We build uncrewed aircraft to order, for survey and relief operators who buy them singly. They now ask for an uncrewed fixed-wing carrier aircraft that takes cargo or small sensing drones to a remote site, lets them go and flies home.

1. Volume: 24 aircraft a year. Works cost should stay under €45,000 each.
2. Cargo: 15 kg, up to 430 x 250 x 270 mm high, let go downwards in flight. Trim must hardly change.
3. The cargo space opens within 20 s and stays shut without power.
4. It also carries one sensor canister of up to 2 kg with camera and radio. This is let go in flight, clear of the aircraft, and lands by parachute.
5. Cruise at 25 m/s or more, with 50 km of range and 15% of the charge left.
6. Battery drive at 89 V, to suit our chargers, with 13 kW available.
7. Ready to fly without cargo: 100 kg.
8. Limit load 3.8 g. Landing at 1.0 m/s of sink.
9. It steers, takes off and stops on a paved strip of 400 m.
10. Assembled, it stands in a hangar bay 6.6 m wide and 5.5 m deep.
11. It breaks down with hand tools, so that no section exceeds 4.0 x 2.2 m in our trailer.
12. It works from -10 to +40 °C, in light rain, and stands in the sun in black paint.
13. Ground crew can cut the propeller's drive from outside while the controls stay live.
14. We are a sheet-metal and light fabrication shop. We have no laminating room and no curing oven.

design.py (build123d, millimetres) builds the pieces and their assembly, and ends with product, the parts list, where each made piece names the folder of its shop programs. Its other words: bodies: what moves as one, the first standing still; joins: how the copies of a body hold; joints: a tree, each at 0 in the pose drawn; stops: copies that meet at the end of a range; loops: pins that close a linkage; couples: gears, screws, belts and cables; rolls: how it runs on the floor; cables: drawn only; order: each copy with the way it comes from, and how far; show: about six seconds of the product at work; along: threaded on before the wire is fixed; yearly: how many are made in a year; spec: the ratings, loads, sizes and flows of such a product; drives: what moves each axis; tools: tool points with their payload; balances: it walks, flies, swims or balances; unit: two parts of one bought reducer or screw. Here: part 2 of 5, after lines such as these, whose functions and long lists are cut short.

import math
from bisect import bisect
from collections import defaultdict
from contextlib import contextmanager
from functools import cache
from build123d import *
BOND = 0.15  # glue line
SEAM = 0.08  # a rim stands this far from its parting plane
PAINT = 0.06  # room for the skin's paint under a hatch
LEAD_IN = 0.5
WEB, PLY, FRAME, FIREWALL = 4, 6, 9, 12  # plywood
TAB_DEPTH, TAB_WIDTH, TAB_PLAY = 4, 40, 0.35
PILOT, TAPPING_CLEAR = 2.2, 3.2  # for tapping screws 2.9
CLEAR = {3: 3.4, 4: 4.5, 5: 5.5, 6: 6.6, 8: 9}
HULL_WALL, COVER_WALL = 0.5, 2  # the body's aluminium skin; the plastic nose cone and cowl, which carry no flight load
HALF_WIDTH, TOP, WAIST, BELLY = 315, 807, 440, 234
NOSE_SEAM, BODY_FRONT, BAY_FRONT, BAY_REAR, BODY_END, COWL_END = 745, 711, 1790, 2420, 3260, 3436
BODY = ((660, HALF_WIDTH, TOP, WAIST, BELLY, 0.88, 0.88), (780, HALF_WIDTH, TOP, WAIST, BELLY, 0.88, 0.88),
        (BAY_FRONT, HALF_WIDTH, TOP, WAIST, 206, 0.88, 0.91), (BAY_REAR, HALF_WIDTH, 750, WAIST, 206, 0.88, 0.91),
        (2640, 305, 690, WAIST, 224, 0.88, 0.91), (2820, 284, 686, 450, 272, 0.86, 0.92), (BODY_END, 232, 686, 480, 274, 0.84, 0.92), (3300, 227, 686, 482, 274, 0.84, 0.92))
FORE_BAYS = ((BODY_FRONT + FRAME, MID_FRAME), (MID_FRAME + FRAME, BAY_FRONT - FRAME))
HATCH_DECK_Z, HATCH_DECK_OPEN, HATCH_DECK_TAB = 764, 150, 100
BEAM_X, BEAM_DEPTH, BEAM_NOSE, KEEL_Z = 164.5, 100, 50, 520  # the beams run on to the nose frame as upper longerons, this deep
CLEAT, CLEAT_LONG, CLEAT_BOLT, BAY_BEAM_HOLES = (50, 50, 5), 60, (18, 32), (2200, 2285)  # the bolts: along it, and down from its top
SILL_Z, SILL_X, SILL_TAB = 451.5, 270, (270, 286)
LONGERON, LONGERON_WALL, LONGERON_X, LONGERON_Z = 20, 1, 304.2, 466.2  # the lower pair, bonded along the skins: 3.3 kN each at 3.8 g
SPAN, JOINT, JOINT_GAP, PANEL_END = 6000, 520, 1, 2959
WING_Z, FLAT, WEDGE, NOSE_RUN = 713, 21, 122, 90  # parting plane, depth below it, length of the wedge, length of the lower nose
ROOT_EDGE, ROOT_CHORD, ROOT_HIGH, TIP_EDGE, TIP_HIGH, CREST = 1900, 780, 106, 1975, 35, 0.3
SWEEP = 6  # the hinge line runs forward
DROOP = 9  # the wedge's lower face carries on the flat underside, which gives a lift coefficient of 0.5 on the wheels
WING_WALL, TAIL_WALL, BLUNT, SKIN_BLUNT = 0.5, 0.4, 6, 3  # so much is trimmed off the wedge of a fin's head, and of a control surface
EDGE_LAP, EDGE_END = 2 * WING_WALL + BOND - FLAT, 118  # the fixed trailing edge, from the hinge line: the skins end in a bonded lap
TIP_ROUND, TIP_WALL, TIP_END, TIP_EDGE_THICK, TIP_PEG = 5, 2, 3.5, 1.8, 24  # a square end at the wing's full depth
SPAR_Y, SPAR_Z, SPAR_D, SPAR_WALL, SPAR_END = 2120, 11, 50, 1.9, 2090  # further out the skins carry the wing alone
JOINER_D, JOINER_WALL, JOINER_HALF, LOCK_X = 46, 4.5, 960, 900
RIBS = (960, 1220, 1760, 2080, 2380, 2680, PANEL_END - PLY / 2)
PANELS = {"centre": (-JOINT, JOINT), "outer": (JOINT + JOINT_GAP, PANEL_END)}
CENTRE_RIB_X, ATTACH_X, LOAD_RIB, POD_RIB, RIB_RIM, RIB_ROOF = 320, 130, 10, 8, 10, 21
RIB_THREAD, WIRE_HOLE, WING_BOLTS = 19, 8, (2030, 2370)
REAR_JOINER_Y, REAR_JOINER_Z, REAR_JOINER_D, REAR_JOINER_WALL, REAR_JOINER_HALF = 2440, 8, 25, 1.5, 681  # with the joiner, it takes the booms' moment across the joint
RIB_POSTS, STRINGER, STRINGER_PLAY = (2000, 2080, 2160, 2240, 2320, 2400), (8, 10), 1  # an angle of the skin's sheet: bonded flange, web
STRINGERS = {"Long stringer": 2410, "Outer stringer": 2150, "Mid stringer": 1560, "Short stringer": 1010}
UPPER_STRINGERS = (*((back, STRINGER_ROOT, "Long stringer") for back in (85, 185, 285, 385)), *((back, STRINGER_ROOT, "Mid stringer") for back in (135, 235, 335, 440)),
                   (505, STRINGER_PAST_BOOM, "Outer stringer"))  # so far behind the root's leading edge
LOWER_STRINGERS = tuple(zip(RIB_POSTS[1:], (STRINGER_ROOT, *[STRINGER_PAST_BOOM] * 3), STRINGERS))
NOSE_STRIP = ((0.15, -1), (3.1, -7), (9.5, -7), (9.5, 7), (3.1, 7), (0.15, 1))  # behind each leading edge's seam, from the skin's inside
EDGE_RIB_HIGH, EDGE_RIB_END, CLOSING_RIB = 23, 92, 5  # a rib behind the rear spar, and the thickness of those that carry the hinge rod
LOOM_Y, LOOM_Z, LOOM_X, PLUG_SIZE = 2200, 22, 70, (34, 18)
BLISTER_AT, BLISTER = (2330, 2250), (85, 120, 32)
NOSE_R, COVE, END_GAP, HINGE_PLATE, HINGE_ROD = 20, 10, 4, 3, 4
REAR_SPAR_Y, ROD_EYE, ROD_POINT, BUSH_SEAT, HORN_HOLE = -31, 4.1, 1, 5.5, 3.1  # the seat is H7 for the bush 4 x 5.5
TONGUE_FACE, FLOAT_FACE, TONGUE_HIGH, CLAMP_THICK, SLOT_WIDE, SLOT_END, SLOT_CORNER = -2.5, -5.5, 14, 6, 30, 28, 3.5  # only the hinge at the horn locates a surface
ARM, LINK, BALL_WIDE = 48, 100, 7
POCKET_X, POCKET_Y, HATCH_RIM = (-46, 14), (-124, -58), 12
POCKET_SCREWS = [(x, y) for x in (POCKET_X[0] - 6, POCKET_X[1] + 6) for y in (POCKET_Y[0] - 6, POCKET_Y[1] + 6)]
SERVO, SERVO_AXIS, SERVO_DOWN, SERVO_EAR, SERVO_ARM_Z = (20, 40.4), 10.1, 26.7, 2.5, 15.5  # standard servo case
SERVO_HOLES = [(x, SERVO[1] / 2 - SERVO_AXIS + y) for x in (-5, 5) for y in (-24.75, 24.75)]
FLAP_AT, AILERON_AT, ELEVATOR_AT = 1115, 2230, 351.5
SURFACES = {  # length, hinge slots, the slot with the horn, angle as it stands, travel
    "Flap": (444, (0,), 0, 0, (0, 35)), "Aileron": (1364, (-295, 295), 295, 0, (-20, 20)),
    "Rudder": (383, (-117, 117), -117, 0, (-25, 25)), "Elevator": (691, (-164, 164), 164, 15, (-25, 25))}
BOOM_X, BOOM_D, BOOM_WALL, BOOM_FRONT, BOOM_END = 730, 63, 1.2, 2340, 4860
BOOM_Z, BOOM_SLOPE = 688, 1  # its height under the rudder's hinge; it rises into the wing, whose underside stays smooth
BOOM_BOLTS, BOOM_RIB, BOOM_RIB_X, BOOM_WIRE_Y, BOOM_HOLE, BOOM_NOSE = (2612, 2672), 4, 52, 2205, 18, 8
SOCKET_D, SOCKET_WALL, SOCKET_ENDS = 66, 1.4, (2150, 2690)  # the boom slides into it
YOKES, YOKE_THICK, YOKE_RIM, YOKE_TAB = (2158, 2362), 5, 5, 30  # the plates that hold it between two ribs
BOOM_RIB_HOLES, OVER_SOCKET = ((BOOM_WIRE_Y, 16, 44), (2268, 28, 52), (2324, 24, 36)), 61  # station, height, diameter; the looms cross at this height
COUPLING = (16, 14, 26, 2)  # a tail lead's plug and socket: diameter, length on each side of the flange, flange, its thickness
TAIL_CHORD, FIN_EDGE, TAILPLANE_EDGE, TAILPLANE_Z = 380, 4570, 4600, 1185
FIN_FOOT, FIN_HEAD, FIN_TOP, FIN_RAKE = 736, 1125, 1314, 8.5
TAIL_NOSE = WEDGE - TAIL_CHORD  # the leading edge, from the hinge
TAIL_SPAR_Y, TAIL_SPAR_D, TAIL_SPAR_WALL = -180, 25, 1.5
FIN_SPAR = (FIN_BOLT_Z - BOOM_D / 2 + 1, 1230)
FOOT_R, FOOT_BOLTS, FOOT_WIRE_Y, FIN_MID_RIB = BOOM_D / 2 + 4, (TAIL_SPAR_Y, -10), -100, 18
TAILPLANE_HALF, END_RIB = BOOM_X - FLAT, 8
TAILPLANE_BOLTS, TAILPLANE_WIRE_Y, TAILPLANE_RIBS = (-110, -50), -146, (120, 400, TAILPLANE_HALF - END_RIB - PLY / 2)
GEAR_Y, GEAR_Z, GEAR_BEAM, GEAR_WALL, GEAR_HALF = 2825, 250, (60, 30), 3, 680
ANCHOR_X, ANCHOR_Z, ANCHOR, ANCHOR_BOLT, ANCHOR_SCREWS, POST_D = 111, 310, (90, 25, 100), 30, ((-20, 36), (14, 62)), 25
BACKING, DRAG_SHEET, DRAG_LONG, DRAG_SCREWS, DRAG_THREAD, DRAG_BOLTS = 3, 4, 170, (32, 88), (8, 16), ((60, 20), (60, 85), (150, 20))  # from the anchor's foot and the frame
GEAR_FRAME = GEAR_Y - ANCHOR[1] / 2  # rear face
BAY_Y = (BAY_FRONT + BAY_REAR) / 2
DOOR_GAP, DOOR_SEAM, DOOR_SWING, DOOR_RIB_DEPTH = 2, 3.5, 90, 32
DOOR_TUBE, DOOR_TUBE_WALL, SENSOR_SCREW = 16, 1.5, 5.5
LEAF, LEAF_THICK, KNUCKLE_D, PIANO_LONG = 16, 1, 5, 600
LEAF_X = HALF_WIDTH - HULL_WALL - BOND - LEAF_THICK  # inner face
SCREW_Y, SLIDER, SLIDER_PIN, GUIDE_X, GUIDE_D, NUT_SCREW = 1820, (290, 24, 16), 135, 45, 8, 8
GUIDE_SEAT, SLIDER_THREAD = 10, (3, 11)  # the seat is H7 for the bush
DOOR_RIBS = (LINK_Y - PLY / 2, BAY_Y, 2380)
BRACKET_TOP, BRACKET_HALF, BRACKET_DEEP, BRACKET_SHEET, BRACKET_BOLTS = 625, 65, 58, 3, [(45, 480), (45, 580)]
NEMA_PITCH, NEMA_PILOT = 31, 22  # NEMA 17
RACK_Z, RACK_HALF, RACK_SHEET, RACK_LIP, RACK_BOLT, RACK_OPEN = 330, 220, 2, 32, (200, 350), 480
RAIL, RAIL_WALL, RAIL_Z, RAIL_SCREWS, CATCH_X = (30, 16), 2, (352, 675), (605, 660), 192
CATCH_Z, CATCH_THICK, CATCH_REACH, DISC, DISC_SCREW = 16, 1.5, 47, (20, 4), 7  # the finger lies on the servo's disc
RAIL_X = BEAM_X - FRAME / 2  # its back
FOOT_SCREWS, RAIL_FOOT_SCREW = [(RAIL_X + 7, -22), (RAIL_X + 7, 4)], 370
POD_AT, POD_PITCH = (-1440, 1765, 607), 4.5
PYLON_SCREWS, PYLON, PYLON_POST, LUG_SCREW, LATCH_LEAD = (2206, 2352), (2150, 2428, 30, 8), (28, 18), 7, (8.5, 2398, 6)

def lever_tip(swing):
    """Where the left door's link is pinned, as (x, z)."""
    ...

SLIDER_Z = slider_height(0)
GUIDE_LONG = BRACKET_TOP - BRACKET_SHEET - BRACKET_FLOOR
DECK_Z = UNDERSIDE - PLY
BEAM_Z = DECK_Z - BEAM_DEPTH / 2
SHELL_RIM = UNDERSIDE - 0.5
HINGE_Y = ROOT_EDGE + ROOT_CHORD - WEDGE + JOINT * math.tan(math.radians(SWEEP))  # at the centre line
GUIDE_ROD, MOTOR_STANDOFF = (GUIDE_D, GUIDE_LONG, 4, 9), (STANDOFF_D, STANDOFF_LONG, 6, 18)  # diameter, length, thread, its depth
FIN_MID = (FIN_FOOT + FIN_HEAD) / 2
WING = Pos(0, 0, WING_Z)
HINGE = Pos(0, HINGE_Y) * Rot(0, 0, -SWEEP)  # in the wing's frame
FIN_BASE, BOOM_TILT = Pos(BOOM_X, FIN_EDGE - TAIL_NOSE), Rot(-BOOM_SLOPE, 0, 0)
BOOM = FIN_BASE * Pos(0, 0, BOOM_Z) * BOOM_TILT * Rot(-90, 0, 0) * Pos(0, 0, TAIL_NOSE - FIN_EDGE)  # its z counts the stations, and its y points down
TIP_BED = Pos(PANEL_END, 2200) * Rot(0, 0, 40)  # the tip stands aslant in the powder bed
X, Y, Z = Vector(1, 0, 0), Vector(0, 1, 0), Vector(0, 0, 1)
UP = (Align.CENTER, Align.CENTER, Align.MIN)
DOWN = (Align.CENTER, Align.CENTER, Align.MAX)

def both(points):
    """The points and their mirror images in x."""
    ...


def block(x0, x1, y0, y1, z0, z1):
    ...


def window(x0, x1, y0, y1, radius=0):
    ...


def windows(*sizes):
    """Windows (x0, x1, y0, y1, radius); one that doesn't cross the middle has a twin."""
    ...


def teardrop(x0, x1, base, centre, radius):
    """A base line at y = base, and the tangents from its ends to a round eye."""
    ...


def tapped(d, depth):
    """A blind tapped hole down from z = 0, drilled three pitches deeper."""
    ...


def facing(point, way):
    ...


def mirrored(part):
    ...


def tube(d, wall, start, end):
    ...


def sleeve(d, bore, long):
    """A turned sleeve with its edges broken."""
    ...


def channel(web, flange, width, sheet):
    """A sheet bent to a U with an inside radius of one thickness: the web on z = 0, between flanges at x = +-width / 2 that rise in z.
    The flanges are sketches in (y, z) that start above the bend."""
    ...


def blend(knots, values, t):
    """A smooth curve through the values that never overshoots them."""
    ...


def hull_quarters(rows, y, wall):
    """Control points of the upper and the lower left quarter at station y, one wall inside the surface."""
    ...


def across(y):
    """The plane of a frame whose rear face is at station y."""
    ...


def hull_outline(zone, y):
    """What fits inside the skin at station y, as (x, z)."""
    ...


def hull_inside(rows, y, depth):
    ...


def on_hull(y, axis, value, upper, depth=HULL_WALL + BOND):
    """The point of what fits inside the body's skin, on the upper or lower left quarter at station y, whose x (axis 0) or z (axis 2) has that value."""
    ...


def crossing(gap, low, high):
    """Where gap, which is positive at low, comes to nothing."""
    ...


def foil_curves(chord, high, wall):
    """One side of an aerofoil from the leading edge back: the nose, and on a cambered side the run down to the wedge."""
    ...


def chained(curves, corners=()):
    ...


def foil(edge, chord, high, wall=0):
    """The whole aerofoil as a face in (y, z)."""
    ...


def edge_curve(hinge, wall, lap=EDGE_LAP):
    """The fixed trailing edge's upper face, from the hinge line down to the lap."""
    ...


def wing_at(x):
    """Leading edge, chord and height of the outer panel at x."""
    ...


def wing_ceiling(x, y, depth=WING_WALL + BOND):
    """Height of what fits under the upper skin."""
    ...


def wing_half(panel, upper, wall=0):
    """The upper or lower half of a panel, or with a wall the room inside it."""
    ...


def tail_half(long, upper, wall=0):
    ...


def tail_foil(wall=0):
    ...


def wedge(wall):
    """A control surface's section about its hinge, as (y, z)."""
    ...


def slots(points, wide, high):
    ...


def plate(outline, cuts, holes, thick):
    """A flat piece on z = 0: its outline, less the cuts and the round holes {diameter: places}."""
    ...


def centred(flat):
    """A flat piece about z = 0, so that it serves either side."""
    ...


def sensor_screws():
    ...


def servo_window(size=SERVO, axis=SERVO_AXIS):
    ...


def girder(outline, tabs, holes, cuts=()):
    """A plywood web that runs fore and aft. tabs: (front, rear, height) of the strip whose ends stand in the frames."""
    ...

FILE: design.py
def make_bay_beam():
    """In one piece from the nose frame, under the hatch decks and through two frames, to the wing's cleats."""
    nose, shoulder, top, low = BODY_FRONT + FRAME, BAY_FRONT - FRAME, HATCH_DECK_Z - PLY, DECK_Z - BEAM_DEPTH
    outline = [(nose, top - BEAM_NOSE), (FORE_BAYS[1][0] + 20, top - BEAM_NOSE), (shoulder - 20, low), (BAY_REAR, low), (BAY_REAR, DECK_Z), (shoulder, DECK_Z), (shoulder, top), (nose, top)]
    cleats = [(y + way * CLEAT_BOLT[0], DECK_Z - CLEAT_BOLT[1]) for y in WING_BOLTS for way in (1, -1)]
    holes = {56: [(y, BEAM_Z) for y in BAY_BEAM_HOLES], 50: [(1520, 706)], 70: [(1610, 697)], 84: [(1712, 690)], CLEAR[4]: [(BAY_Y, z) for z in RAIL_SCREWS], CLEAR[6]: cleats}
    return girder(outline, (BAY_FRONT, BAY_REAR + TAB_DEPTH, BEAM_Z), holes)


def make_longeron():
    with BuildPart() as longeron:
        with BuildSketch(across(BAY_REAR + FRAME)):
            RectangleRounded(LONGERON, LONGERON, LONGERON_WALL + 0.5)
            RectangleRounded(LONGERON - 2 * LONGERON_WALL, LONGERON - 2 * LONGERON_WALL, 0.5, mode=Mode.SUBTRACT)
        extrude(amount=BAY_REAR + FRAME - BODY_FRONT)
    return longeron.part


def cleat_holes():
    """Place, way in and diameter: the wing's bolt, then the two in the beam."""
    return [((RAIL_X - ATTACH_X, 0, 0), Y, CLEAR[6]), *(((0, CLEAT_BOLT[1], way * CLEAT_BOLT[0]), X, CLEAR[6]) for way in (1, -1))]


def make_wing_cleat():
    """An angle that hangs the bay's beam from a wing bolt. Its x points inboard and its y down."""
    with BuildPart() as cleat:
        with BuildSketch():
            add(window(0, CLEAT[0], 0, CLEAT[1]))
            add(window(CLEAT[2], CLEAT[0], CLEAT[2], CLEAT[1]), mode=Mode.SUBTRACT)
        extrude(amount=CLEAT_LONG / 2, both=True)
        for at, way, d in cleat_holes():
            with Locations(facing(at, -way)):
                Hole(d / 2, CLEAT[2])
    return cleat.part


def make_front_keel():
    front, rear, low, top = BAY_REAR + FRAME, GEAR_FRAME - FRAME, KEEL_Z - BEAM_DEPTH / 2, KEEL_Z + BEAM_DEPTH / 2
    stations = [(front + 10 + (rear - front - 20) * (k + 0.5) / 4, KEEL_Z) for k in range(4)]
    return girder([(front, low), (rear, low), (rear, top), (front, top)], (front - TAB_DEPTH, rear + TAB_DEPTH, KEEL_Z), {56: stations})


def make_rear_keel():
    """It reaches down to the belly, and takes the main gear's drag from the anchor to both frames and the skin."""
    front, rear, top = GEAR_FRAME, BODY_END - FIREWALL, KEEL_Z + BEAM_DEPTH / 2
    belly = [(y, on_hull(y, 0, BEAM_X + FRAME / 2, False).Z) for y in (front + (rear - front) * k / 12 for k in range(13))]
    holes = {16: [(GEAR_Y, ANCHOR_Z + z) for z in DRAG_SCREWS], CLEAR[6]: [(front + y, ANCHOR_Z + z) for y, z in DRAG_BOLTS]}
    cuts = [window(front + 35, front + DRAG_LONG - 10, 440, top - 30, 35), window(front + DRAG_LONG + 25, rear - 30, 345, top - 30, 60)]
    return girder([*belly, (rear, top), (front, top)], (front - TAB_DEPTH, rear + TAB_DEPTH, KEEL_Z), holes, cuts)


def make_sill():
    with BuildPart() as sill:
        with BuildSketch():
            add(window(SILL_X, LEAF_X, BAY_FRONT, BAY_REAR))
            add(window(*SILL_TAB, BAY_FRONT - TAB_DEPTH, BAY_REAR + TAB_DEPTH))
        extrude(amount=FRAME / 2, both=True)
    return sill.part


def landing(y):
    """A curved strip on a frame's face, on which the end of the bay's side is bonded."""
    with BuildPart() as strip:
        with BuildSketch(Plane.XZ):
            add(hull_outline("bay", y))
            add(hull_inside(BODY, y, 22), mode=Mode.SUBTRACT)
            add(window(0, 400, LONGERON_Z + LONGERON / 2 + BOND, DECK_Z - BOND), mode=Mode.INTERSECT)
        extrude(amount=PLY / 2, both=True)
    return strip.part


def make_front_landing():
    return landing(BAY_FRONT + PLY)


def make_rear_landing():
    return landing(BAY_REAR)


def make_wing_deck():
    """It reaches the bay's sides, and closes the box that carries the fore body."""
    edge = [(on_hull(y, 2, SHELL_RIM, True).X, y) for y in (BAY_FRONT + (BAY_REAR + FRAME - BAY_FRONT) * k / 12 for k in range(13))]
    outline = Face(Wire.make_polygon([*edge, *((-x, y) for x, y in edge[::-1])]))
    cuts = windows((-105, 105, 1830, 2000, 25), (-105, 105, 2060, 2330, 25), *((185, wide, y, y + 110, 20) for wide, y in ((250, 1825), (245, 1975), (235, 2125), (230, 2275))))
    return plate(outline, cuts, {CLEAR[6]: both([(ATTACH_X, y) for y in WING_BOLTS])}, PLY)


# ======== Doors, their drive and the cargo rack

def door_tube_at():
    """Half way round the door's section, in the middle of its ribs, as (x, z)."""
    a, b, c, d = hull_quarters(BODY, BAY_Y, (DOOR_RIB_DEPTH + HULL_WALL) / 2)[1]
    middle = (a + b * 3 + c * 3 + d) / 8
    return round(middle.X), round(middle.Z)


DOOR_TUBE_ENDS = (DOOR_RIBS[0] - PLY / 2, DOOR_RIBS[-1] + PLY / 2)


def make_door_tube():
    """It carries the lever's torque to the door's far end."""
    return tube(DOOR_TUBE, DOOR_TUBE_WALL, *DOOR_TUBE_ENDS)


def door_rib(lever):
    with BuildPart() as rib:
        with BuildSketch(Plane.XZ):
            add(hull_outline("bay", BAY_Y))
            add(hull_inside(BODY, BAY_Y, DOOR_RIB_DEPTH), mode=Mode.SUBTRACT)
            add(window(12, 400, 0, WAIST - LEAF - 4), mode=Mode.INTERSECT)
            if lever:
                with Locations(Pos(*lever_tip(0)) * Rot(0, 0, 40)):
                    add(teardrop(-20, 14, -68, (0, 0), 9))
                    Circle(TAPPING_CLEAR / 2, mode=Mode.SUBTRACT)
            with Locations(door_tube_at()):
                Circle((DOOR_TUBE + BOND) / 2, mode=Mode.SUBTRACT)
        extrude(amount=PLY / 2, both=True)
    return rib.part


def make_door_rib():
    return door_rib(False)


def make_door_lever():
    return door_rib(True)


def drive_bracket_faces():
    """The web, then the top and the bottom flange. The bracket's x is the aircraft's height, and its z runs aft."""
    wide, reach = GUIDE_LONG + 2 * BRACKET_SHEET, SCREW_Y - BAY_FRONT
    with BuildSketch() as web:
        Rectangle(wide - 4 * BRACKET_SHEET, 2 * BRACKET_HALF)
        with Locations(*[(z - BRACKET_TOP + wide / 2, x) for x, z in both(BRACKET_BOLTS)]):
            Circle(CLEAR[5] / 2, mode=Mode.SUBTRACT)
        with Locations(*[(z - BRACKET_TOP + wide / 2, x) for x, z in sensor_screws()]):
            Circle(TAPPING_CLEAR / 2, mode=Mode.SUBTRACT)
        RectangleRounded(90, 50, 15, mode=Mode.SUBTRACT)
    flanges = []
    for top in (True, False):
        with BuildSketch() as flange:
            add(window(-BRACKET_HALF, BRACKET_HALF, 2 * BRACKET_SHEET, BRACKET_DEEP))
            fillet(flange.vertices().group_by(Axis.Y)[-1], 8)
            with Locations((0, reach)):
                with GridLocations(2 * GUIDE_X, 0, 2, 1):
                    Circle(CLEAR[4] / 2, mode=Mode.SUBTRACT)
                if top:
                    Circle(NEMA_PILOT / 2 + 0.15, mode=Mode.SUBTRACT)
                    with GridLocations(NEMA_PITCH, NEMA_PITCH, 2, 2):
                        Circle(CLEAR[3] / 2, mode=Mode.SUBTRACT)
                else:
                    SlotOverall(28, 12, mode=Mode.SUBTRACT)
        flanges.append(flange.sketch)
    return web.sketch, flanges, wide, BRACKET_SHEET


def make_drive_bracket():
    return channel(*drive_bracket_faces())


def make_slider():
    with BuildPart() as slider:
        with BuildSketch():
            RectangleRounded(*SLIDER[:2], 3)
        extrude(amount=SLIDER[2] / 2, both=True)
        with Locations((GUIDE_X, 0), (-GUIDE_X, 0)):
            Hole(GUIDE_SEAT / 2)
        chamfer(slider.edges().filter_by(GeomType.CIRCLE).filter_by(lambda e: e.is_closed), LEAD_IN)
        Hole(5.25)
        with Locations((NUT_SCREW, 0), (-NUT_SCREW, 0)):
            Hole(TAPPING_CLEAR / 2)
        with Locations(*both([(75, 0), (95, 0), (115, 0)])):
            Hole(7)
        with Locations(*[facing((way * SLIDER_PIN, SLIDER[1] / 2, 0), (0, 1, 0)) for way in (1, -1)]):
            add(tapped(*SLIDER_THREAD), mode=Mode.SUBTRACT)
    return slider.part


def tapped_rod(d, long, thread, depth):
    with BuildPart() as rod:
        Cylinder(d / 2, long, align=UP)
        with Locations(facing((0, 0, long), (0, 0, 1)), facing((0, 0, 0), (0, 0, -1))):
            add(tapped(thread, depth), mode=Mode.SUBTRACT)
    return rod.part


def make_guide_rod():
    return tapped_rod(*GUIDE_ROD)


STOP_SLEEVE = (13, GUIDE_D + 0.2, BRACKET_TOP - BRACKET_SHEET - SLIDER_Z - SLIDER[2] / 2 - 1.1)


def make_stop_sleeve():
    return sleeve(*STOP_SLEEVE)


def rack_faces():
    """The floor and the two lips. The rack's x runs along the bay."""
    long = BAY_REAR - BAY_FRONT
    with BuildSketch() as floor:
        Rectangle(long - 4 * RACK_SHEET, 2 * RACK_HALF)
        RectangleRounded(RACK_OPEN, 2 * RAIL_X, 20, mode=Mode.SUBTRACT)
        for way in (1, -1):
            with Locations(Pos(0, way * CATCH_X) * Rot(0, 0, 90)):
                add(servo_window(), mode=Mode.SUBTRACT)
                with Locations(*SERVO_HOLES):
                    Circle(TAPPING_CLEAR / 2, mode=Mode.SUBTRACT)
            with Locations(*[(y, way * x) for x, y in FOOT_SCREWS]):
                Circle(TAPPING_CLEAR / 2, mode=Mode.SUBTRACT)
    with BuildSketch() as lip:
        add(window(-RACK_HALF, RACK_HALF, 2 * RACK_SHEET, RACK_LIP))
        fillet(lip.vertices().group_by(Axis.Y)[-1], 6)
        with Locations(*both([(RACK_BOLT[0], RACK_BOLT[1] - RACK_Z)])):
            Circle(CLEAR[5] / 2, mode=Mode.SUBTRACT)
    return floor.sketch, [lip.sketch] * 2, long, RACK_SHEET


def make_rack():
    return channel(*rack_faces())


def rail_holes():
    return (RAIL_FOOT_SCREW, TAPPING_CLEAR), *((z, CLEAR[4]) for z in RAIL_SCREWS)


def make_rail():
    with BuildPart() as rail:
        with BuildSketch(Plane.XY.offset(RAIL_Z[0])):
            add(window(-RAIL[0] / 2, RAIL[0] / 2, 0, RAIL[1]))
            add(window(RAIL_WALL - RAIL[0] / 2, RAIL[0] / 2 - RAIL_WALL, RAIL_WALL, RAIL[1]), mode=Mode.SUBTRACT)
        extrude(amount=RAIL_Z[1] - RAIL_Z[0])
        for z, d in rail_holes():
            with Locations(facing((0, 0, z), (0, 1, 0))):
                Hole(d / 2)
    return rail.part


@cache
def make_rail_foot_left():
    """It ties the rail to the rack, and its ledge carries the catch."""
    with BuildPart() as foot:
        add(block(RAIL_X, RAIL_X + 13, -29, 16, 0, 48))
        fillet(foot.edges().filter_by(Axis.Z), 1.5)
        add(block(RAIL_X, RAIL_X + 13, -10, 16, CATCH_Z - 0.3, CATCH_Z + CATCH_THICK + 1), mode=Mode.SUBTRACT)
        with Locations(*[facing((x, y, 0), (0, 0, -1)) for x, y in FOOT_SCREWS], facing((RAIL_X, 0, RAIL_FOOT_SCREW - RACK_Z - RACK_SHEET), (-1, 0, 0))):
            Hole(PILOT / 2, 10)
    return foot.part


def make_rail_foot_right():
    return mirrored(make_rail_foot_left())


def finger(reach):
    """On a servo's disc; it points along x."""
    with BuildSketch() as outline:
        Circle(DISC[0] / 2 + 1)
        add(window(0, reach, -7, 7))
        with Locations((reach, 0)):
            Circle(7)
    return plate(outline.sketch, [], {CLEAR[3]: both([(DISC_SCREW, 0)])}, CATCH_THICK)


def make_catch():
    """It shuts the foot of a rail. Under 45 N it springs down onto its ledge, which takes the rest."""
    return finger(CATCH_REACH)


# ======== Wing

def pocket():
    return window(*POCKET_X, *POCKET_Y, 6)


def wing_surfaces():
    """Each surface of the left wing: its name and its middle along the hinge line."""
    return ("Flap", FLAP_AT), ("Aileron", AILERON_AT)


def wing_horns():
    return [HINGE * Pos(at + SURFACES[name][2], 0) for name, at in wing_surfaces()]


def boom_ribs():
    return BOOM_X - BOOM_RIB_X, BOOM_X + BOOM_RIB_X


def boom_axis(station):
    """As (y, z) in the wing's frame."""
    return tuple((WING.inverse() * BOOM * Pos(0, 0, station)).position)[1:]


def hinge_station(x):
    return HINGE_Y - max(x, JOINT) * math.tan(math.radians(SWEEP))


def socket_slot():
    """Where the boom's socket comes out of the upper skin, seen from above."""
    r, rear = SOCKET_D / 2 + 2 * BOND, SOCKET_ENDS[1]
    turns = [math.radians(turn) for turn in range(-90, 91, 10)]
    rim = [(x, crossing(lambda y: wing_ceiling(x, y) - boom_axis(y)[1] - r * math.cos(a), YOKES[0], hinge_station(x) + 20 * abs(a))) for a in turns for x in [BOOM_X + r * math.sin(a)]]
    with BuildSketch() as slot:
        with BuildLine():
            Spline(*rim, tangents=(-Y, Y))
            Polyline(rim[-1], (BOOM_X + r, rear), (BOOM_X - r, rear), rim[0])
        make_face()
    return slot.sketch


def wing_pockets():
    return [horn * pocket() for horn in wing_horns()]


def wing_cutouts(upper):
    """What is cut from a left outer skin, seen from above: all behind the trailing edge, the bays of flap and aileron, and the socket's slot or the servos' pockets."""
    bays = [window(at - half, at + half, -COVE, 2 * WEDGE, 3) for name, at in wing_surfaces() for half in [SURFACES[name][0] / 2 + END_GAP]]
    behind = window(JOINT - 60, SPAN / 2, EDGE_END * math.cos(math.radians(SWEEP)), 3 * WEDGE)
    return [HINGE * cut for cut in (behind, *bays)] + ([socket_slot()] if upper else wing_pockets())


def wing_holes(pod):
    """The holes in a left lower skin, {diameter: places}."""
    holes = {TAPPING_CLEAR: [tuple((horn * Pos(*p)).position)[:2] for horn in wing_horns() for p in POCKET_SCREWS],
             WIRE_HOLE: [BLISTER_AT], 12: [(LOCK_X, SPAR_Y)]}
    return holes | {CLEAR[5]: [(-POD_AT[0], y) for y in PYLON_SCREWS], LATCH_LEAD[2]: [(-POD_AT[0] - LATCH_LEAD[0], LATCH_LEAD[1])]} if pod else holes


def centre_holes():
    return {CLEAR[6]: both([(ATTACH_X, y) for y in WING_BOLTS]), 20: both([(LOOM_X, LOOM_Y)])}


def trimmed_skin(outer, room, x0, x1, upper, cuts=(), holes={}, rear=4000):
    """A half skin between its rim and its ends, with its openings. Behind the spar, the wing's upper skin droops below the parting plane."""
    with BuildPart() as kept:
        add(block(x0, x1, -500, rear, *((SEAM, 200) if upper else (-200, -SEAM))))
        if upper and rear > SPAR_Y:
            add(block(x0, x1, SPAR_Y, rear, -FLAT, 200))
        for cut in cuts:
            extrude(cut, amount=250, both=True, mode=Mode.SUBTRACT)
    with BuildPart() as skin:
        add(outer)
        add(room, mode=Mode.SUBTRACT)
        add(kept.part, mode=Mode.INTERSECT)
        for d, places in holes.items():
            with Locations(*places):
                Cylinder(d / 2, 400, mode=Mode.SUBTRACT)
    return skin.part


def wing_skin(panel, upper, holes={}):
    cuts, rear = ((), hinge_station(0) + EDGE_END) if panel == "centre" else (wing_cutouts(upper), 4000)
    return trimmed_skin(wing_half(panel, upper), wing_half(panel, upper, WING_WALL), *PANELS[panel], upper, cuts, holes, rear)


def make_centre_upper_skin():
    return wing_skin("centre", True)


def make_centre_lower_skin():
    return wing_skin("centre", False, centre_holes())


@cache
def make_upper_skin_left():
    return wing_skin("outer", True)


def make_upper_skin_right():
    return mirrored(make_upper_skin_left())


def make_lower_skin_left():
    return wing_skin("outer", False, wing_holes(False))


def make_lower_skin_right():
    return mirrored(wing_skin("outer", False, wing_holes(True)))


RIB_FLOOR = WING_WALL + BOND - FLAT


def outer_ribs():
    """Middle, thickness and name of an outer panel's ribs, from its root outward."""
    loaded = [(JOINT + JOINT_GAP + FRAME / 2, FRAME, "Root rib"), *((x, BOOM_RIB, name) for x, name in zip(boom_ribs(), ("Boom rib", "Outer boom rib"))), (-POD_AT[0], POD_RIB, "Pod rib")]
    return sorted([*loaded, *((x, PLY, f"Wing rib {letter}") for x, letter in zip(RIBS, "ABCDEFG"))])


CENTRE_RIBS = ((ATTACH_X, LOAD_RIB, "Attach rib"), (CENTRE_RIB_X, PLY, "Centre rib"), (JOINT - FRAME / 2, FRAME, "Centre end rib"))


def skin_line(back, x):
    """Point and slope, at x, of the straight line in the upper skin's inner face that starts so far behind the root's leading edge."""
    root, (edge, *section) = wing_at(JOINT), wing_at(max(x, JOINT))
    first, here = ([p for k, (spots, _) in enumerate(foil_curves(*sizes, WING_WALL)) for p in spots[k:]] for sizes in (root[1:], section))
    knots = range(len(here))
    t = blend([p.X for p in first], knots, back)
    before, point, after = (Vector(x, edge + blend(knots, [p.X for p in here], t + step), blend(knots, [p.Y for p in here], t + step)) for step in (-0.5, 0, 0.5))
    return point, math.atan2(after.Z - before.Z, after.Y - before.Y)


@cache
def stringer_seats(panel, upper):
    """Name and place of the stringers of a skin. The glue line takes up the skin's twist along each."""
    rows = UPPER_STRINGERS if upper else LOWER_STRINGERS
    seats = []
    for at, start, name in rows if panel == "outer" else [(at, -STRINGERS["Short stringer"] / 2, "Short stringer") for at, *_ in rows]:
        long = STRINGERS[name]
        if upper:
            (a, first), (b, last) = skin_line(at, start), skin_line(at, start + long)
            way, slope = (b - a).normalized(), (first + last) / 2
            inward = Vector(0, math.cos(slope), math.sin(slope)).cross(way).normalized()
            seats.append((name, Plane(a + way * (long / 2) + inward * (BOND + STRINGER[0] / 4 * abs(first - last)), way, inward).location))
        else:
            seats.append((name, Pos(start + long / 2, at, RIB_FLOOR)))
    return seats


def stringer_notches(x, thick, upper):
    """Front, rear and floor of the notches that let a skin's stringers through the rib whose outboard face is at x."""
    notches = []
    for name, seat in stringer_seats("outer" if x > JOINT else "centre", upper):
        axes = Plane(seat)
        if abs(x - thick / 2 - axes.origin.X) < (STRINGERS[name] + thick) / 2:
            corners = [axes.from_local_coords((0, u * STRINGER[0] / 2, v * STRINGER[1])) for u, v in ((-1, 0), (1, 0), (1, 1), (0.8, 1))]
            cut = [p + axes.x_dir * ((face - p.X) / axes.x_dir.X) for p in corners for face in (x - thick, x)]
            floor = min(p.Z for p in cut) - BOND if upper else max(p.Z for p in cut) + BOND
            notches.append((min(p.Y for p in cut) - STRINGER_PLAY, max(p.Y for p in cut) + STRINGER_PLAY, floor))
    return notches

def wing_rib(x, thick, bore, posts=(), cuts=(), bolts=(), thread=(6, RIB_THREAD)):
    """A rib whose outboard face is at x, between the nose strip and the rear spar, notched for the stringers. posts: (y, half width) of what is left
    between its windows.."""
    at = max(x, JOINT)
    edge, chord, high = wing_at(at)
    rear = edge + chord - WEDGE + (REAR_SPAR_Y - WEB / 2) / math.cos(math.radians(SWEEP * (x > JOINT))) - 0.05
    above, below = (stringer_notches(x, thick, upper) for upper in (True, False))
    roofed = [y for y in bolts if wing_ceiling(at, y) > 80]  # a window has room above these
    stops = [(edge, 34), (SPAR_Y, 38), *posts, *((y, 12) for y in bolts if y not in roofed), *((y, 5) for y in RIB_POSTS), *(((a + b) / 2, 11) for a, b, _ in below), (rear, 14)]
    stops = sorted((y - half, y + half) for y, half in stops)
    with BuildPart() as rib:
        with BuildSketch(Plane.YZ):
            add(foil(edge, chord, high, WING_WALL + BOND))
            add(window(edge + WING_WALL + NOSE_STRIP[2][0] + BOND / 3, rear, -200, 200), mode=Mode.INTERSECT)
            for notches, beyond in ((above, 200), (below, -200)):
                for front, back, floor in notches:
                    add(window(front, back, *sorted((floor, beyond))), mode=Mode.SUBTRACT)
            for k, (back, _) in enumerate(stops[1:], 1):
                front = max(end for _, end in stops[:k])
                sill = RIB_FLOOR + RIB_RIM + thread[1] * any(front < y < back for y in roofed)
                tops = [(y, wing_ceiling(at, y) - (RIB_ROOF if above else RIB_RIM + 2)) for y in (back, front)]
                if back - front > 24 and back < rear and min(z for _, z in tops) - sill > 18:
                    with BuildSketch(mode=Mode.PRIVATE) as opening:
                        Polygon((front, sill), (back, sill), *tops, align=None)
                        fillet(opening.vertices(), 7)
                    add(opening.sketch, mode=Mode.SUBTRACT)
            with Locations((SPAR_Y, SPAR_Z)):
                Circle(bore / 2, mode=Mode.SUBTRACT)
            if x < REAR_JOINER_HALF:
                with Locations((REAR_JOINER_Y, REAR_JOINER_Z)):
                    if x > JOINT:  # free fore and aft, so that the two joiners don't fight
                        SlotOverall(REAR_JOINER_D + 2, REAR_JOINER_D + 0.25, mode=Mode.SUBTRACT)
                    else:
                        Circle((REAR_JOINER_D + BOND) / 2, mode=Mode.SUBTRACT)
            if high > 2 * SPAR_D - 5:
                with Locations((SPAR_Y, SPAR_Z + SPAR_D)):
                    SlotOverall(56, 24, mode=Mode.SUBTRACT)
            for cut in cuts:
                add(cut, mode=Mode.SUBTRACT)
        extrude(amount=thick / 2, both=True)
        for y in bolts:
            with Locations(facing((0, y, RIB_FLOOR), (0, 0, -1))):
                add(tapped(*thread), mode=Mode.SUBTRACT)
    return rib.part


JOINER_POST = (REAR_JOINER_Y, 26)


def joint_rib(x, bore):
    plug = window(LOOM_Y - PLUG_SIZE[0] / 2 - SEAM, LOOM_Y + PLUG_SIZE[0] / 2 + SEAM, LOOM_Z - PLUG_SIZE[1] / 2 - SEAM, LOOM_Z + PLUG_SIZE[1] / 2 + SEAM)
    return wing_rib(x, FRAME, bore, [(LOOM_Y, 40), JOINER_POST], [plug])


def make_attach_rib():
    return wing_rib(ATTACH_X + LOAD_RIB / 2, LOAD_RIB, JOINER_D + BOND, [JOINER_POST], bolts=WING_BOLTS)


def make_centre_rib():
    return wing_rib(CENTRE_RIB_X + PLY / 2, PLY, JOINER_D + BOND, [JOINER_POST])


def make_centre_end_rib():
    return joint_rib(JOINT, JOINER_D + BOND)


def make_root_rib():
    return joint_rib(JOINT + JOINT_GAP + FRAME, SPAR_D + BOND)


def boom_rib(x):
    """The yokes' tabs stand in it; between them it is a shear web with round holes."""
    cuts = [Pos(*boom_axis(y)) * Rot(0, 0, -BOOM_SLOPE) * slots([(0, 0)], YOKE_THICK, YOKE_TAB)[0] for y in YOKES]
    cuts += [Pos(y, z) * Face(Wire.make_circle(d / 2)) for y, z, d in BOOM_RIB_HOLES] + [Pos(LOOM_Y, OVER_SOCKET) * window(-24, 24, -10, 10, 8)]
    web = (sum(YOKES) / 2, (YOKES[1] - YOKES[0]) / 2 + 14)
    return wing_rib(x + BOOM_RIB / 2, BOOM_RIB, SPAR_D + BOND, [web, JOINER_POST], cuts)


def make_boom_rib():
    return boom_rib(boom_ribs()[0])


def make_outer_boom_rib():
    return boom_rib(boom_ribs()[1])


def make_pod_rib():
    leads = Pos(LOOM_Y - 18, 0) * window(-10, 10, -8, 36, 7)
    return wing_rib(POD_RIB / 2 - POD_AT[0], POD_RIB, SPAR_D + BOND, cuts=[leads], bolts=PYLON_SCREWS, thread=(5, RIB_THREAD))


def plain_rib(k):
    return wing_rib(RIBS[k] + PLY / 2, PLY, SPAR_D + BOND if RIBS[k] < SPAR_END else TIP_PEG)


def make_wing_rib_a():
    return plain_rib(0)


def make_wing_rib_b():
    return plain_rib(1)


def make_wing_rib_c():
    return plain_rib(2)


def make_wing_rib_d():
    return plain_rib(3)


def make_wing_rib_e():
    return plain_rib(4)


def make_wing_rib_f():
    return plain_rib(5)


def make_wing_rib_g():
    return plain_rib(6)


def stringer(name):
    """Its flange lies on z = 0.."""
    half, high = STRINGER[0] / 2, STRINGER[1]
    with BuildPart() as angle:
        with BuildSketch(Plane.YZ):
            add(window(-2 * half, half, 0, 2 * high, 2 * WING_WALL))
            add(window(-2 * half, half - WING_WALL, WING_WALL, 2 * high, WING_WALL), mode=Mode.SUBTRACT)
            add(window(-half, half, 0, high), mode=Mode.INTERSECT)
        extrude(amount=STRINGERS[name] / 2, both=True)
    return angle.part


def make_long_stringer():
    return stringer("Long stringer")


def make_outer_stringer():
    return stringer("Outer stringer")


def make_mid_stringer():
    return stringer("Mid stringer")


def make_short_stringer():
    return stringer("Short stringer")


def nose_strip(long):
    """Both halves of a skin are bonded to it, behind their seam.."""
    with BuildPart() as strip:
        with BuildSketch(Plane.YZ):
            Polygon(*NOSE_STRIP, align=None)
        extrude(amount=long / 2, both=True)
    return strip.part


STRIPS = {"Centre nose strip": 2 * JOINT, "Wing nose strip": PANEL_END - JOINT - JOINT_GAP, "Fin nose strip": FIN_HEAD - FIN_FOOT, "Tailplane nose strip": 2 * (TAILPLANE_HALF - END_RIB)}


def make_centre_nose_strip():
    return nose_strip(STRIPS["Centre nose strip"])


def make_wing_nose_strip():
    return nose_strip(STRIPS["Wing nose strip"])


def make_fin_nose_strip():
    return nose_strip(STRIPS["Fin nose strip"])


def make_tailplane_nose_strip():
    return nose_strip(STRIPS["Tailplane nose strip"])


def make_joiner():
    with BuildPart() as joiner:
        add(tube(JOINER_D, JOINER_WALL, -JOINER_HALF, JOINER_HALF))
        with Locations(*[facing((0, -JOINER_D / 2, way * LOCK_X), (0, -1, 0)) for way in (1, -1)]):
            Hole(2.5, JOINER_WALL + 2)  # M5
    return joiner.part


def make_rear_joiner():
    return tube(REAR_JOINER_D, REAR_JOINER_WALL, -REAR_JOINER_HALF, REAR_JOINER_HALF)


def make_joiner_nose():  # leads the joiner into the spar
    return ogive(JOINER_D - 0.5, 25, 2, JOINER_D - 2 * JOINER_WALL - BOND)


def make_rear_joiner_nose():
    return ogive(REAR_JOINER_D - 0.5, 15, 2, REAR_JOINER_D - 2 * REAR_JOINER_WALL - BOND)


def make_spar():
    with BuildPart() as spar:
        add(tube(SPAR_D, SPAR_WALL, JOINT + JOINT_GAP, SPAR_END))
        with Locations(facing((0, -SPAR_D / 2, LOCK_X), (0, -1, 0))):
            Hole(CLEAR[5] / 2, 6)
    return spar.part


def closing_ribs():
    """Where the fixed trailing edge ends beside a surface, along the hinge line."""
    return [at + way * (SURFACES[name][0] / 2 + END_GAP + CLOSING_RIB / 2) for name, at in wing_surfaces() for way in (-1, 1)]


def tongues(name, at=0):
    """Middle and thickness of a surface's hinge tongues. The one that has no horn beside it is thick, clamps the rod and lets the surface float."""
    _, slots, horn, *_ = SURFACES[name]
    return [(at + x + face - thick / 2, thick) for x in slots for face, thick in [(TONGUE_FACE, HINGE_PLATE) if x == horn else (FLOAT_FACE, CLAMP_THICK)]]


def rear_spar(outline, mortises):
    with BuildPart() as spar:
        with BuildSketch(Plane.XZ):
            add(outline)
            for x, thick in mortises:
                with Locations((x, 0)):
                    Rectangle(thick + BOND, TONGUE_HIGH + BOND, mode=Mode.SUBTRACT)
        extrude(amount=WEB / 2, both=True)
    return spar.part


def panel_rear_spar(way):
    """The length outboard (1) or inboard (-1) of the boom's socket, to which its end is cut. Water drains between the two."""
    turn = math.radians(SWEEP)
    first, boom, last = ((x - (REAR_SPAR_Y + face * WEB / 2) * math.sin(turn)) / math.cos(turn) for x, face in ((JOINT + JOINT_GAP, -1), (BOOM_X, 0), (PANEL_END, 1)))
    first, last = (boom + SOCKET_D / 4, last) if way > 0 else (first, boom - SOCKET_D / 4)
    along = [last + (first - last) * k / 4 for k in range(5)]
    top = [(s, wing_ceiling(*tuple((HINGE * Pos(s, REAR_SPAR_Y + WEB / 2)).position)[:2], WING_WALL + BOND / 3)) for s in along]
    seat = Pos(boom, boom_axis(hinge_station(BOOM_X) + REAR_SPAR_Y)[1]) * Face(Wire.make_circle(SOCKET_D / 2 + 0.6))
    mortises = [(x, CLOSING_RIB) for x in closing_ribs()] + [tongue for surface in wing_surfaces() for tongue in tongues(*surface)]
    return rear_spar(Face(Wire.make_polygon([(first, RIB_FLOOR), (last, RIB_FLOOR), *top])) - seat, mortises * (way > 0))


def make_wing_rear_spar():
    return panel_rear_spar(1)


def make_root_rear_spar():
    return panel_rear_spar(-1)


def make_centre_rear_spar():
    return rear_spar(window(-JOINT, JOINT, RIB_FLOOR, wing_ceiling(JOINT, ROOT_EDGE + ROOT_CHORD - WEDGE + REAR_SPAR_Y + WEB / 2)), [])


def edge_section(wall=WING_WALL + BOND, squeeze=1):
    """What fits in the fixed trailing edge, about the hinge line, as (y, z); squeezed, where it stands square to the swept hinge."""
    front, floor = REAR_SPAR_Y + WEB / 2 + 2 * BOND, wall - FLAT
    roof = [Vector(p.X * squeeze, p.Y) for p in edge_curve(0, wall)[0] if p.X < EDGE_RIB_END]
    with BuildSketch() as section:
        with BuildLine():
            Polyline(roof[0], (front, EDGE_RIB_HIGH), (front, floor), (roof[-1].X, floor), roof[-1])
            Spline(*roof[::-1])
        make_face()
    return section.sketch


def make_edge_rib():
    with BuildPart() as rib:
        with BuildSketch(Plane.YZ):
            add(edge_section())
        extrude(amount=WEB / 2, both=True)
    return rib.part


def make_closing_rib():
    with BuildPart() as rib:
        with BuildSketch(Plane.YZ):
            add(edge_section(WING_WALL + BOND / 3, math.cos(math.radians(SWEEP))))
            add(window(REAR_SPAR_Y - WEB / 2, 0, -TONGUE_HIGH / 2, TONGUE_HIGH / 2))
            Circle(ROD_EYE / 2, mode=Mode.SUBTRACT)
            with Locations(Rot(0, 0, -DROOP) * Pos(31, 0)):
                SlotOverall(38, 12, mode=Mode.SUBTRACT)
        extrude(amount=CLOSING_RIB / 2, both=True)
    return rib.part


def hinge_tongue(thick):
    front = REAR_SPAR_Y - WEB / 2
    with BuildPart() as tongue:
        with BuildSketch(Plane.YZ):
            add(window(front, 0, -TONGUE_HIGH / 2, TONGUE_HIGH / 2))
            add(window(front - 5, front, -12, 12))  # the head bears on the spar
            Circle(TONGUE_HIGH / 2)
            Circle(ROD_EYE / 2, mode=Mode.SUBTRACT)
        extrude(amount=thick / 2, both=True)
    return tongue.part


def make_hinge_tongue():
    return hinge_tongue(HINGE_PLATE)


def make_clamp_tongue():
    with BuildPart() as tongue:
        add(hinge_tongue(CLAMP_THICK))
        Cylinder(1.5, TONGUE_HIGH, align=DOWN, mode=Mode.SUBTRACT)  # M3
    return tongue.part


WING_ROD = (closing_ribs()[0] - 6, closing_ribs()[-1] + 20)
RUDDER_ROD = (FIN_MID - FIN_HEAD - 100, FIN_MID - FIN_FOOT + 7)
ELEVATOR_ROD = (0.5 - TAILPLANE_HALF, TAILPLANE_HALF - 0.5)


def hinge_rod(start, end):
    with BuildPart() as rod:
        add(tube(HINGE_ROD, 0, start, end))
        chamfer(rod.edges().filter_by(GeomType.CIRCLE), ROD_POINT)
    return rod.part


def make_wing_hinge_rod():
    return hinge_rod(*WING_ROD)


def make_rudder_hinge_rod():
    return hinge_rod(*RUDDER_ROD)


def make_elevator_hinge_rod():
    return hinge_rod(*ELEVATOR_ROD)


def tip_outline(x, inset):
    """The wing's section at x, drawn in so far at its nose and its crest."""
    edge, chord, high = wing_at(x)
    upper, lower = [*foil_curves(chord, high, 0), edge_curve(chord - WEDGE, 0, TIP_EDGE_THICK - FLAT)], chained(foil_curves(chord, FLAT, 0))[0].mirror(Plane.XZ)
    end = chord - WEDGE + EDGE_END
    outline = Wire([*chained(upper, [upper[-1][0][-1], (end, TIP_EDGE_THICK - FLAT), (end, -FLAT), (NOSE_RUN, -FLAT)]), lower])
    squeeze = Matrix([[1 - inset / end, 0, 0, inset], [0, 1 - inset / (high + FLAT), 0, -FLAT * inset / (high + FLAT)], [0, 0, 1, 0]])
    return TIP_BED.inverse() * (Plane.YZ.offset(x) * Pos(edge, 0) * outline.transform_geometry(squeeze))


@cache
def make_wing_tip_left():
    """A hollow cap; its peg stands in the last rib."""
    root, shoulder, hinge = PANEL_END + BOND, SPAN / 2 - TIP_ROUND, hinge_station(SPAN / 2)
    floor = Plane(TIP_BED.inverse() * Plane.YZ.offset(SPAN / 2 - TIP_END).location)
    with BuildPart() as tip:
        add(Solid.make_loft([tip_outline(root, 0), tip_outline(shoulder, 0)]))
        add(Solid.make_loft([tip_outline(shoulder + TIP_ROUND * math.sin(a), TIP_ROUND * (1 - math.cos(a))) for a in map(math.radians, range(0, 81, 20))]))
        with BuildSketch(floor):
            add(foil(*wing_at(SPAN / 2), TIP_WALL) & window(TIP_EDGE, hinge - 10, -50, 50))
            add(Pos(hinge, 0) * (edge_section(TIP_WALL) & window(12, WEDGE, -50, 50)))
        extrude(amount=PANEL_END - SPAN / 2, dir=floor.z_dir, mode=Mode.SUBTRACT)
        with BuildSketch(floor):
            with Locations((SPAR_Y, SPAR_Z)):
                Circle(TIP_PEG / 2 - BOND)
                Circle(TIP_PEG / 2 - 2 * TIP_WALL, mode=Mode.SUBTRACT)
        extrude(amount=PANEL_END - PLY - SPAN / 2 + TIP_END)
        with Locations(TIP_BED.inverse() * HINGE * facing((SPAN / 2, 0), X)):
            Cylinder(HINGE_ROD / 2 + 0.5, 100, mode=Mode.SUBTRACT)  # the hinge rod is drawn out here
    return tip.part


def make_wing_tip_right():
    return mirrored(make_wing_tip_left())


# ======== Control surfaces and their servos

def hinge_slots(name):
    return [window(x - SLOT_WIDE / 2, x + SLOT_WIDE / 2, -NOSE_R - 12, SLOT_END, SLOT_CORNER) for x in SURFACES[name][1]]


def surface_skin(name):
    """One sheet, rolled round the nose; a bead of glue closes its trailing edge."""
    with BuildPart() as skin:
        with BuildSketch(Plane.YZ):
            add(wedge(0))
            add(wedge(TAIL_WALL), mode=Mode.SUBTRACT)
            add(window(WEDGE - SKIN_BLUNT, 2 * WEDGE, -FLAT, FLAT), mode=Mode.SUBTRACT)
        extrude(amount=SURFACES[name][0] / 2, both=True)
        for slot in hinge_slots(name):
            extrude(slot, amount=FLAT, both=True, mode=Mode.SUBTRACT)
    return skin.part


def make_flap_skin():
    return surface_skin("Flap")


def make_aileron_skin():
    return surface_skin("Aileron")


def make_rudder_skin():
    return surface_skin("Rudder")


def make_elevator_skin():
    return surface_skin("Elevator")


def surface_rib(horn, lean=0):
    with BuildPart() as rib:
        with BuildSketch(Plane.YZ):
            add(wedge(TAIL_WALL + BOND))
            add(window(-NOSE_R, WEDGE - 32, -30, 30), mode=Mode.INTERSECT)
            if horn:
                Polygon((4.5, -ARM - 4), (24, -22), (24, -10), (6, -10), (6, -24), (-4.5, -ARM + 4), align=None, rotation=lean)
                with Locations(Vector(0, -ARM).rotate(Axis.Z, lean)):
                    Circle(6.5)
                    Circle(HORN_HOLE / 2, mode=Mode.SUBTRACT)
            Circle(BUSH_SEAT / 2, mode=Mode.SUBTRACT)
            with Locations((42, 0)):
                SlotOverall(36, 10, mode=Mode.SUBTRACT)
        extrude(amount=HINGE_PLATE / 2, both=True)
    return rib.part


def make_surface_rib():
    return surface_rib(False)


def make_horn():
    return surface_rib(True)


def make_wing_horn():
    """It hangs plumb from the drooped surface."""
    return surface_rib(True, DROOP)


SERVO_SEAT = Plane((-SERVO_ARM_Z, -LINK, 0), (0, 0, -1), (1, 0, 0)).location  # in a horn's frame


def pocket_rim(more):
    return window(POCKET_X[0] - more, POCKET_X[1] + more, POCKET_Y[0] - more, POCKET_Y[1] + more, 7)


@cache
def make_servo_hatch_left():
    front = -LINK - SERVO_AXIS
    with BuildPart() as hatch:
        extrude(Pos(0, 0, -FLAT - 2) * pocket_rim(HATCH_RIM), amount=2 - PAINT, dir=(0, 0, 1))
        chamfer(hatch.edges().group_by(Axis.Z)[0], 0.8)
        for y in (front - 8.5, front + SERVO[1] + 0.3):
            add(block(-SERVO_ARM_Z - 10, -SERVO_ARM_Z, y, y + 8.2, -FLAT - 1, SERVO[0] / 2))
        with Locations(*[SERVO_SEAT * Pos(*p) for p in SERVO_HOLES]):
            Hole(PILOT / 2, 10)
        with BuildSketch():
            with Locations((0, -LINK)):
                SlotOverall(50, 6, rotation=90)  # for the arm
            with Locations(*POCKET_SCREWS):
                Circle(TAPPING_CLEAR / 2)
        extrude(amount=-2 * FLAT, mode=Mode.SUBTRACT)
    return hatch.part


def make_servo_hatch_right():
    return mirrored(make_servo_hatch_left())


def make_pocket_doubler():
    with BuildPart() as doubler:
        add(Pos(0, 0, -PLY / 2) * plate(pocket_rim(HATCH_RIM + 4), [pocket()], {PILOT: POCKET_SCREWS}, PLY))
    return doubler.part


# ======== Booms and tail

def boom_holes():
    """Place, way in, diameter and depth: the cross bolts, the fin's upright spar through both walls, and the lead's way out."""
    hinge, plumb = FIN_EDGE - TAIL_NOSE, Y.rotate(Axis.X, BOOM_SLOPE)
    bolts = [(Vector(BOOM_D / 2, 0, y), -X, CLEAR[6], BOOM_D) for y in (*BOOM_BOLTS, *(hinge + y for y in FOOT_BOLTS))]
    return [*bolts, (Z * (hinge + TAIL_SPAR_Y) - plumb * (BOOM_D / 2 + 0.5), plumb, TAIL_SPAR_D + BOND, BOOM_D + 1), (Vector(0, -BOOM_D / 2, hinge + FOOT_WIRE_Y), Y, BOOM_HOLE, 5)]


def socket_holes():
    """The same for the socket: the cross bolts, and on top the lead's way in."""
    return [*((Vector(SOCKET_D / 2, 0, y), -X, CLEAR[6], SOCKET_D) for y in BOOM_BOLTS), (Vector(0, -SOCKET_D / 2, BOOM_WIRE_Y), Y, BOOM_HOLE, 5)]


def drilled_tube(d, wall, ends, holes):
    with BuildPart() as length:
        add(tube(d, wall, *ends))
        for at, way, size, depth in holes:
            with Locations(facing(at, way)):
                Cylinder(size / 2, depth, align=UP, mode=Mode.SUBTRACT)
    return length.part


def make_boom():
    return drilled_tube(BOOM_D, BOOM_WALL, (BOOM_FRONT, BOOM_END), boom_holes())


def make_boom_socket():
    return drilled_tube(SOCKET_D, SOCKET_WALL, SOCKET_ENDS, socket_holes())


def make_boom_yoke():
    half, high = BOOM_RIB_X - BOOM_RIB / 2 - BOND / 3, SOCKET_D / 2 + YOKE_RIM
    with BuildSketch() as outline:
        add(window(-half, half, -high, high, 6))
        add(window(-half - BOOM_RIB, half + BOOM_RIB, -YOKE_TAB / 2, YOKE_TAB / 2, 1))
    return centred(plate(outline.sketch, [], {SOCKET_D + BOND: [(0, 0)]}, YOKE_THICK))


def ogive(d, long, wall, spigot):
    """A hollow rounded end that points to +z, with a spigot below z = 0."""
    r = d / 2
    with BuildPart() as cap:
        with BuildSketch(Plane.XZ):
            with BuildLine():
                Bezier((r, 0), (r, 0.55 * long), (0.55 * r, long), (0, long))
                Bezier((spigot / 2 - wall, 0), (spigot / 2 - wall, 0.55 * (long - wall)), (0.55 * (r - 2 * wall), long - wall), (0, long - wall))
                Line((0, long), (0, long - wall))
                Polyline((r, 0), (spigot / 2, 0), (spigot / 2, -11), (spigot / 2 - 0.7, -12), (spigot / 2 - wall, -12), (spigot / 2 - wall, 0))
            make_face()
        revolve(axis=Axis.Z)
    return cap.part


def make_boom_nose():
    """It leads the boom into its socket, and holds the tail lead's coupling."""
    r, spigot = BOOM_D / 2 - 0.3, BOOM_D / 2 - BOOM_WALL - BOND / 2
    with BuildPart() as nose:
        with BuildSketch(Plane.XZ):
            Polygon((COUPLING[0] / 2 + BOND, BOOM_NOSE), (COUPLING[0] / 2 + BOND, BOOM_NOSE - 3), (spigot - 5, BOOM_NOSE - 3), (spigot - 2.5, 0), (spigot - 2.5, -12),
                    (spigot - 0.7, -12), (spigot, -11), (spigot, 0), (r, 0), (r - 3, BOOM_NOSE), align=None)
        revolve(axis=Axis.Z)
    return nose.part


UPRIGHT = Plane((0, 0, 0), (0, 1, 0), (0, 0, 1))  # a fin's section, with y aft from the rudder's hinge


def make_fin_foot():
    front, rear, floor, top = TAIL_NOSE - 8, WEDGE - 12, BOOM_END - FIN_EDGE + TAIL_NOSE + 1, FIN_FOOT - BOOM_Z
    with BuildPart() as foot:
        with BuildSketch(Plane(BOOM_TILT)):
            with BuildLine():
                Polyline((0, rear), (0, front), (BOOM_D / 2 + 2, front), (FOOT_R, front + 25), (FOOT_R, floor))
                Bezier((FOOT_R, floor), (FOOT_R, floor + 35), (16, rear), (0, rear))
            make_face()
        revolve(axis=Axis.Y.located(BOOM_TILT))
        with BuildSketch(UPRIGHT):
            add(tail_foil())
            add(window(front, rear - 2, -30, 30), mode=Mode.INTERSECT)
        extrude(amount=top)
        with Locations(BOOM_TILT * facing((0, front, 0), (0, -1, 0))):
            CounterSinkHole(BOOM_D / 2 + 0.2, BOOM_D / 2 + 0.9, floor - front)
        with Locations(BOOM_TILT * facing((0, floor, 0), Y)):
            Cone(BOOM_D / 2 - 2, 12, 55, align=UP, mode=Mode.SUBTRACT)
        with Locations((0, TAIL_SPAR_Y, top)):
            Hole(TAIL_SPAR_D / 2 + 0.15, FIN_FOOT - FIN_SPAR[0] + 0.5)
        with Locations((0, 0, top)):
            Hole(HINGE_ROD / 2 + 0.1, 8)
        with BuildSketch(UPRIGHT):
            with Locations((FOOT_WIRE_Y, 0)):
                SlotOverall(100, 22)
        extrude(amount=top, mode=Mode.SUBTRACT)
        with Locations(*[BOOM_TILT * facing((way * FOOT_R, y, 0), (way, 0, 0)) for way in (1, -1) for y in FOOT_BOLTS]):
            CounterBoreHole(CLEAR[6] / 2, 7.5, 1, FOOT_R)
    return foot.part


def raked(inward):
    """All that lies under the fin's rounded, raked top, with z up from the head's floor."""
    r = FLAT + 2 - inward
    with BuildPart() as under:
        with BuildSketch(Plane.XZ):
            with Locations((0, -inward - 200)):
                SlotOverall(400, 2 * r, rotation=90)
        extrude(amount=500, both=True)
    return Pos(0, TAIL_NOSE, FIN_TOP - FIN_HEAD) * Rot(-FIN_RAKE, 0, 0) * under.part


@cache
def make_fin_head_left():
    level, shift = TAILPLANE_Z - FIN_HEAD, TAILPLANE_EDGE - FIN_EDGE
    bolts = [facing((0, y + shift, level), (1, 0, 0)) for y in TAILPLANE_BOLTS]
    with BuildPart() as room:
        with BuildSketch(UPRIGHT.offset(3)):
            add(tail_foil(1.5))
            add(window(TAIL_NOSE, WEDGE - 35, -30, 30), mode=Mode.INTERSECT)
        extrude(amount=250)
        add(raked(2), mode=Mode.INTERSECT)
        with Locations(*bolts):
            Cylinder(7, 60, mode=Mode.SUBTRACT)
        with Locations((0, TAIL_SPAR_Y)):
            Box(60, TAIL_SPAR_D + 6, FIN_SPAR[1] - FIN_HEAD + 4, align=UP, mode=Mode.SUBTRACT)
        Cylinder(5, 250, align=UP, mode=Mode.SUBTRACT)
    with BuildPart() as head:
        with BuildSketch(UPRIGHT):
            nose = [p + X * TAIL_NOSE for p in foil_curves(TAIL_CHORD, FLAT, 0)[0][0]]
            flank = [nose[-1], Vector(0, FLAT), Vector(WEDGE - BLUNT, FLAT * BLUNT / WEDGE)]
            with BuildLine():
                for arc in zip(nose[::2], nose[1::2], nose[2::2]):
                    ThreePointArc(*arc)
                    ThreePointArc(*((p.X, -p.Y) for p in arc))
                Polyline(*flank, *((p.X, -p.Y) for p in flank[::-1]))
            make_face()
        extrude(amount=250)
        add(raked(0), mode=Mode.INTERSECT)
        add(room.part, mode=Mode.SUBTRACT)
        with Locations(*bolts):
            Cylinder(CLEAR[5] / 2, 60, mode=Mode.SUBTRACT)
        with Locations(facing((0, TAIL_SPAR_Y, 0), (0, 0, -1))):
            CounterSinkHole(TAIL_SPAR_D / 2 + 0.1, TAIL_SPAR_D / 2 + 0.8, FIN_SPAR[1] - FIN_HEAD + 1)
        Cylinder(HINGE_ROD / 2 + 0.1, 250, align=UP, mode=Mode.SUBTRACT)
        with Locations(facing((-FLAT, TAILPLANE_WIRE_Y + shift, level), (-1, 0, 0))):
            Hole(COUPLING[0] / 2, 5)
        with BuildSketch(UPRIGHT):
            with Locations((-105, 0)):
                SlotOverall(100, 22)
            with Locations((-222, 0)):
                Circle(7)  # lets the powder out
        extrude(amount=4, mode=Mode.SUBTRACT)
    return head.part


def make_fin_head_right():
    return mirrored(make_fin_head_left())


FIN_LONG, TAILPLANE_LONG = FIN_HEAD - FIN_FOOT - 2 * BOND, 2 * (TAILPLANE_HALF - END_RIB - BOND)


def tail_pockets(horns, twins):
    """The servo pockets of a tail skin, and their screw holes."""
    cuts, screws = [Pos(x, 0) * pocket() for x in horns], [(x + u, y) for x in horns for u, y in POCKET_SCREWS]
    return (cuts + [c.mirror(Plane.YZ) for c in cuts], {TAPPING_CLEAR: both(screws)}) if twins else (cuts, {TAPPING_CLEAR: screws})


def fin_pockets():
    return tail_pockets([SURFACES["Rudder"][2]], False)


def tailplane_pockets():
    return tail_pockets([ELEVATOR_AT + SURFACES["Elevator"][2]], True)


def tail_skin(long, upper, cuts=(), holes={}):
    return trimmed_skin(tail_half(long, upper), tail_half(long, upper, TAIL_WALL), -long / 2, long / 2, upper, cuts, holes, -COVE)


def make_fin_outer_skin():
    return tail_skin(FIN_LONG, True)


@cache
def make_fin_inner_skin_left():
    return tail_skin(FIN_LONG, False, *fin_pockets())


def make_fin_inner_skin_right():
    return mirrored(make_fin_inner_skin_left())


def make_tailplane_upper_skin():
    return tail_skin(TAILPLANE_LONG, True)


def make_tailplane_lower_skin():
    return tail_skin(TAILPLANE_LONG, False, *tailplane_pockets())


def make_tail_rib():
    with BuildPart() as rib:
        with BuildSketch(Plane.YZ):
            add(tail_foil(TAIL_WALL + BOND))
            add(window(TAIL_NOSE + TAIL_WALL + NOSE_STRIP[2][0] + BOND, REAR_SPAR_Y - WEB / 2, -30, 30), mode=Mode.INTERSECT)
            with Locations((TAIL_SPAR_Y, 0)):
                Circle((TAIL_SPAR_D + BOND) / 2, mode=Mode.SUBTRACT)
            with Locations((-100, 0)):
                SlotOverall(116, 22, mode=Mode.SUBTRACT)
            with Locations((-220, 0)):
                SlotOverall(32, 16, mode=Mode.SUBTRACT)
        extrude(amount=PLY / 2, both=True)
    return rib.part


def make_tailplane_end_rib():
    with BuildPart() as rib:
        with BuildSketch(Plane.YZ):
            add(tail_foil())
            add(window(TAIL_NOSE - 1, NOSE_R, -30, 30), mode=Mode.INTERSECT)
            for y, d in ((TAIL_SPAR_Y, TAIL_SPAR_D + BOND), (TAILPLANE_WIRE_Y, COUPLING[0] + 0.5), (0, ROD_EYE), (-80, 28), (-25, 24), (-220, 18), *((y, 5) for y in TAILPLANE_BOLTS)):
                with Locations((y, 0)):
                    Circle(d / 2, mode=Mode.SUBTRACT)
        extrude(amount=END_RIB / 2, both=True)
    return rib.part
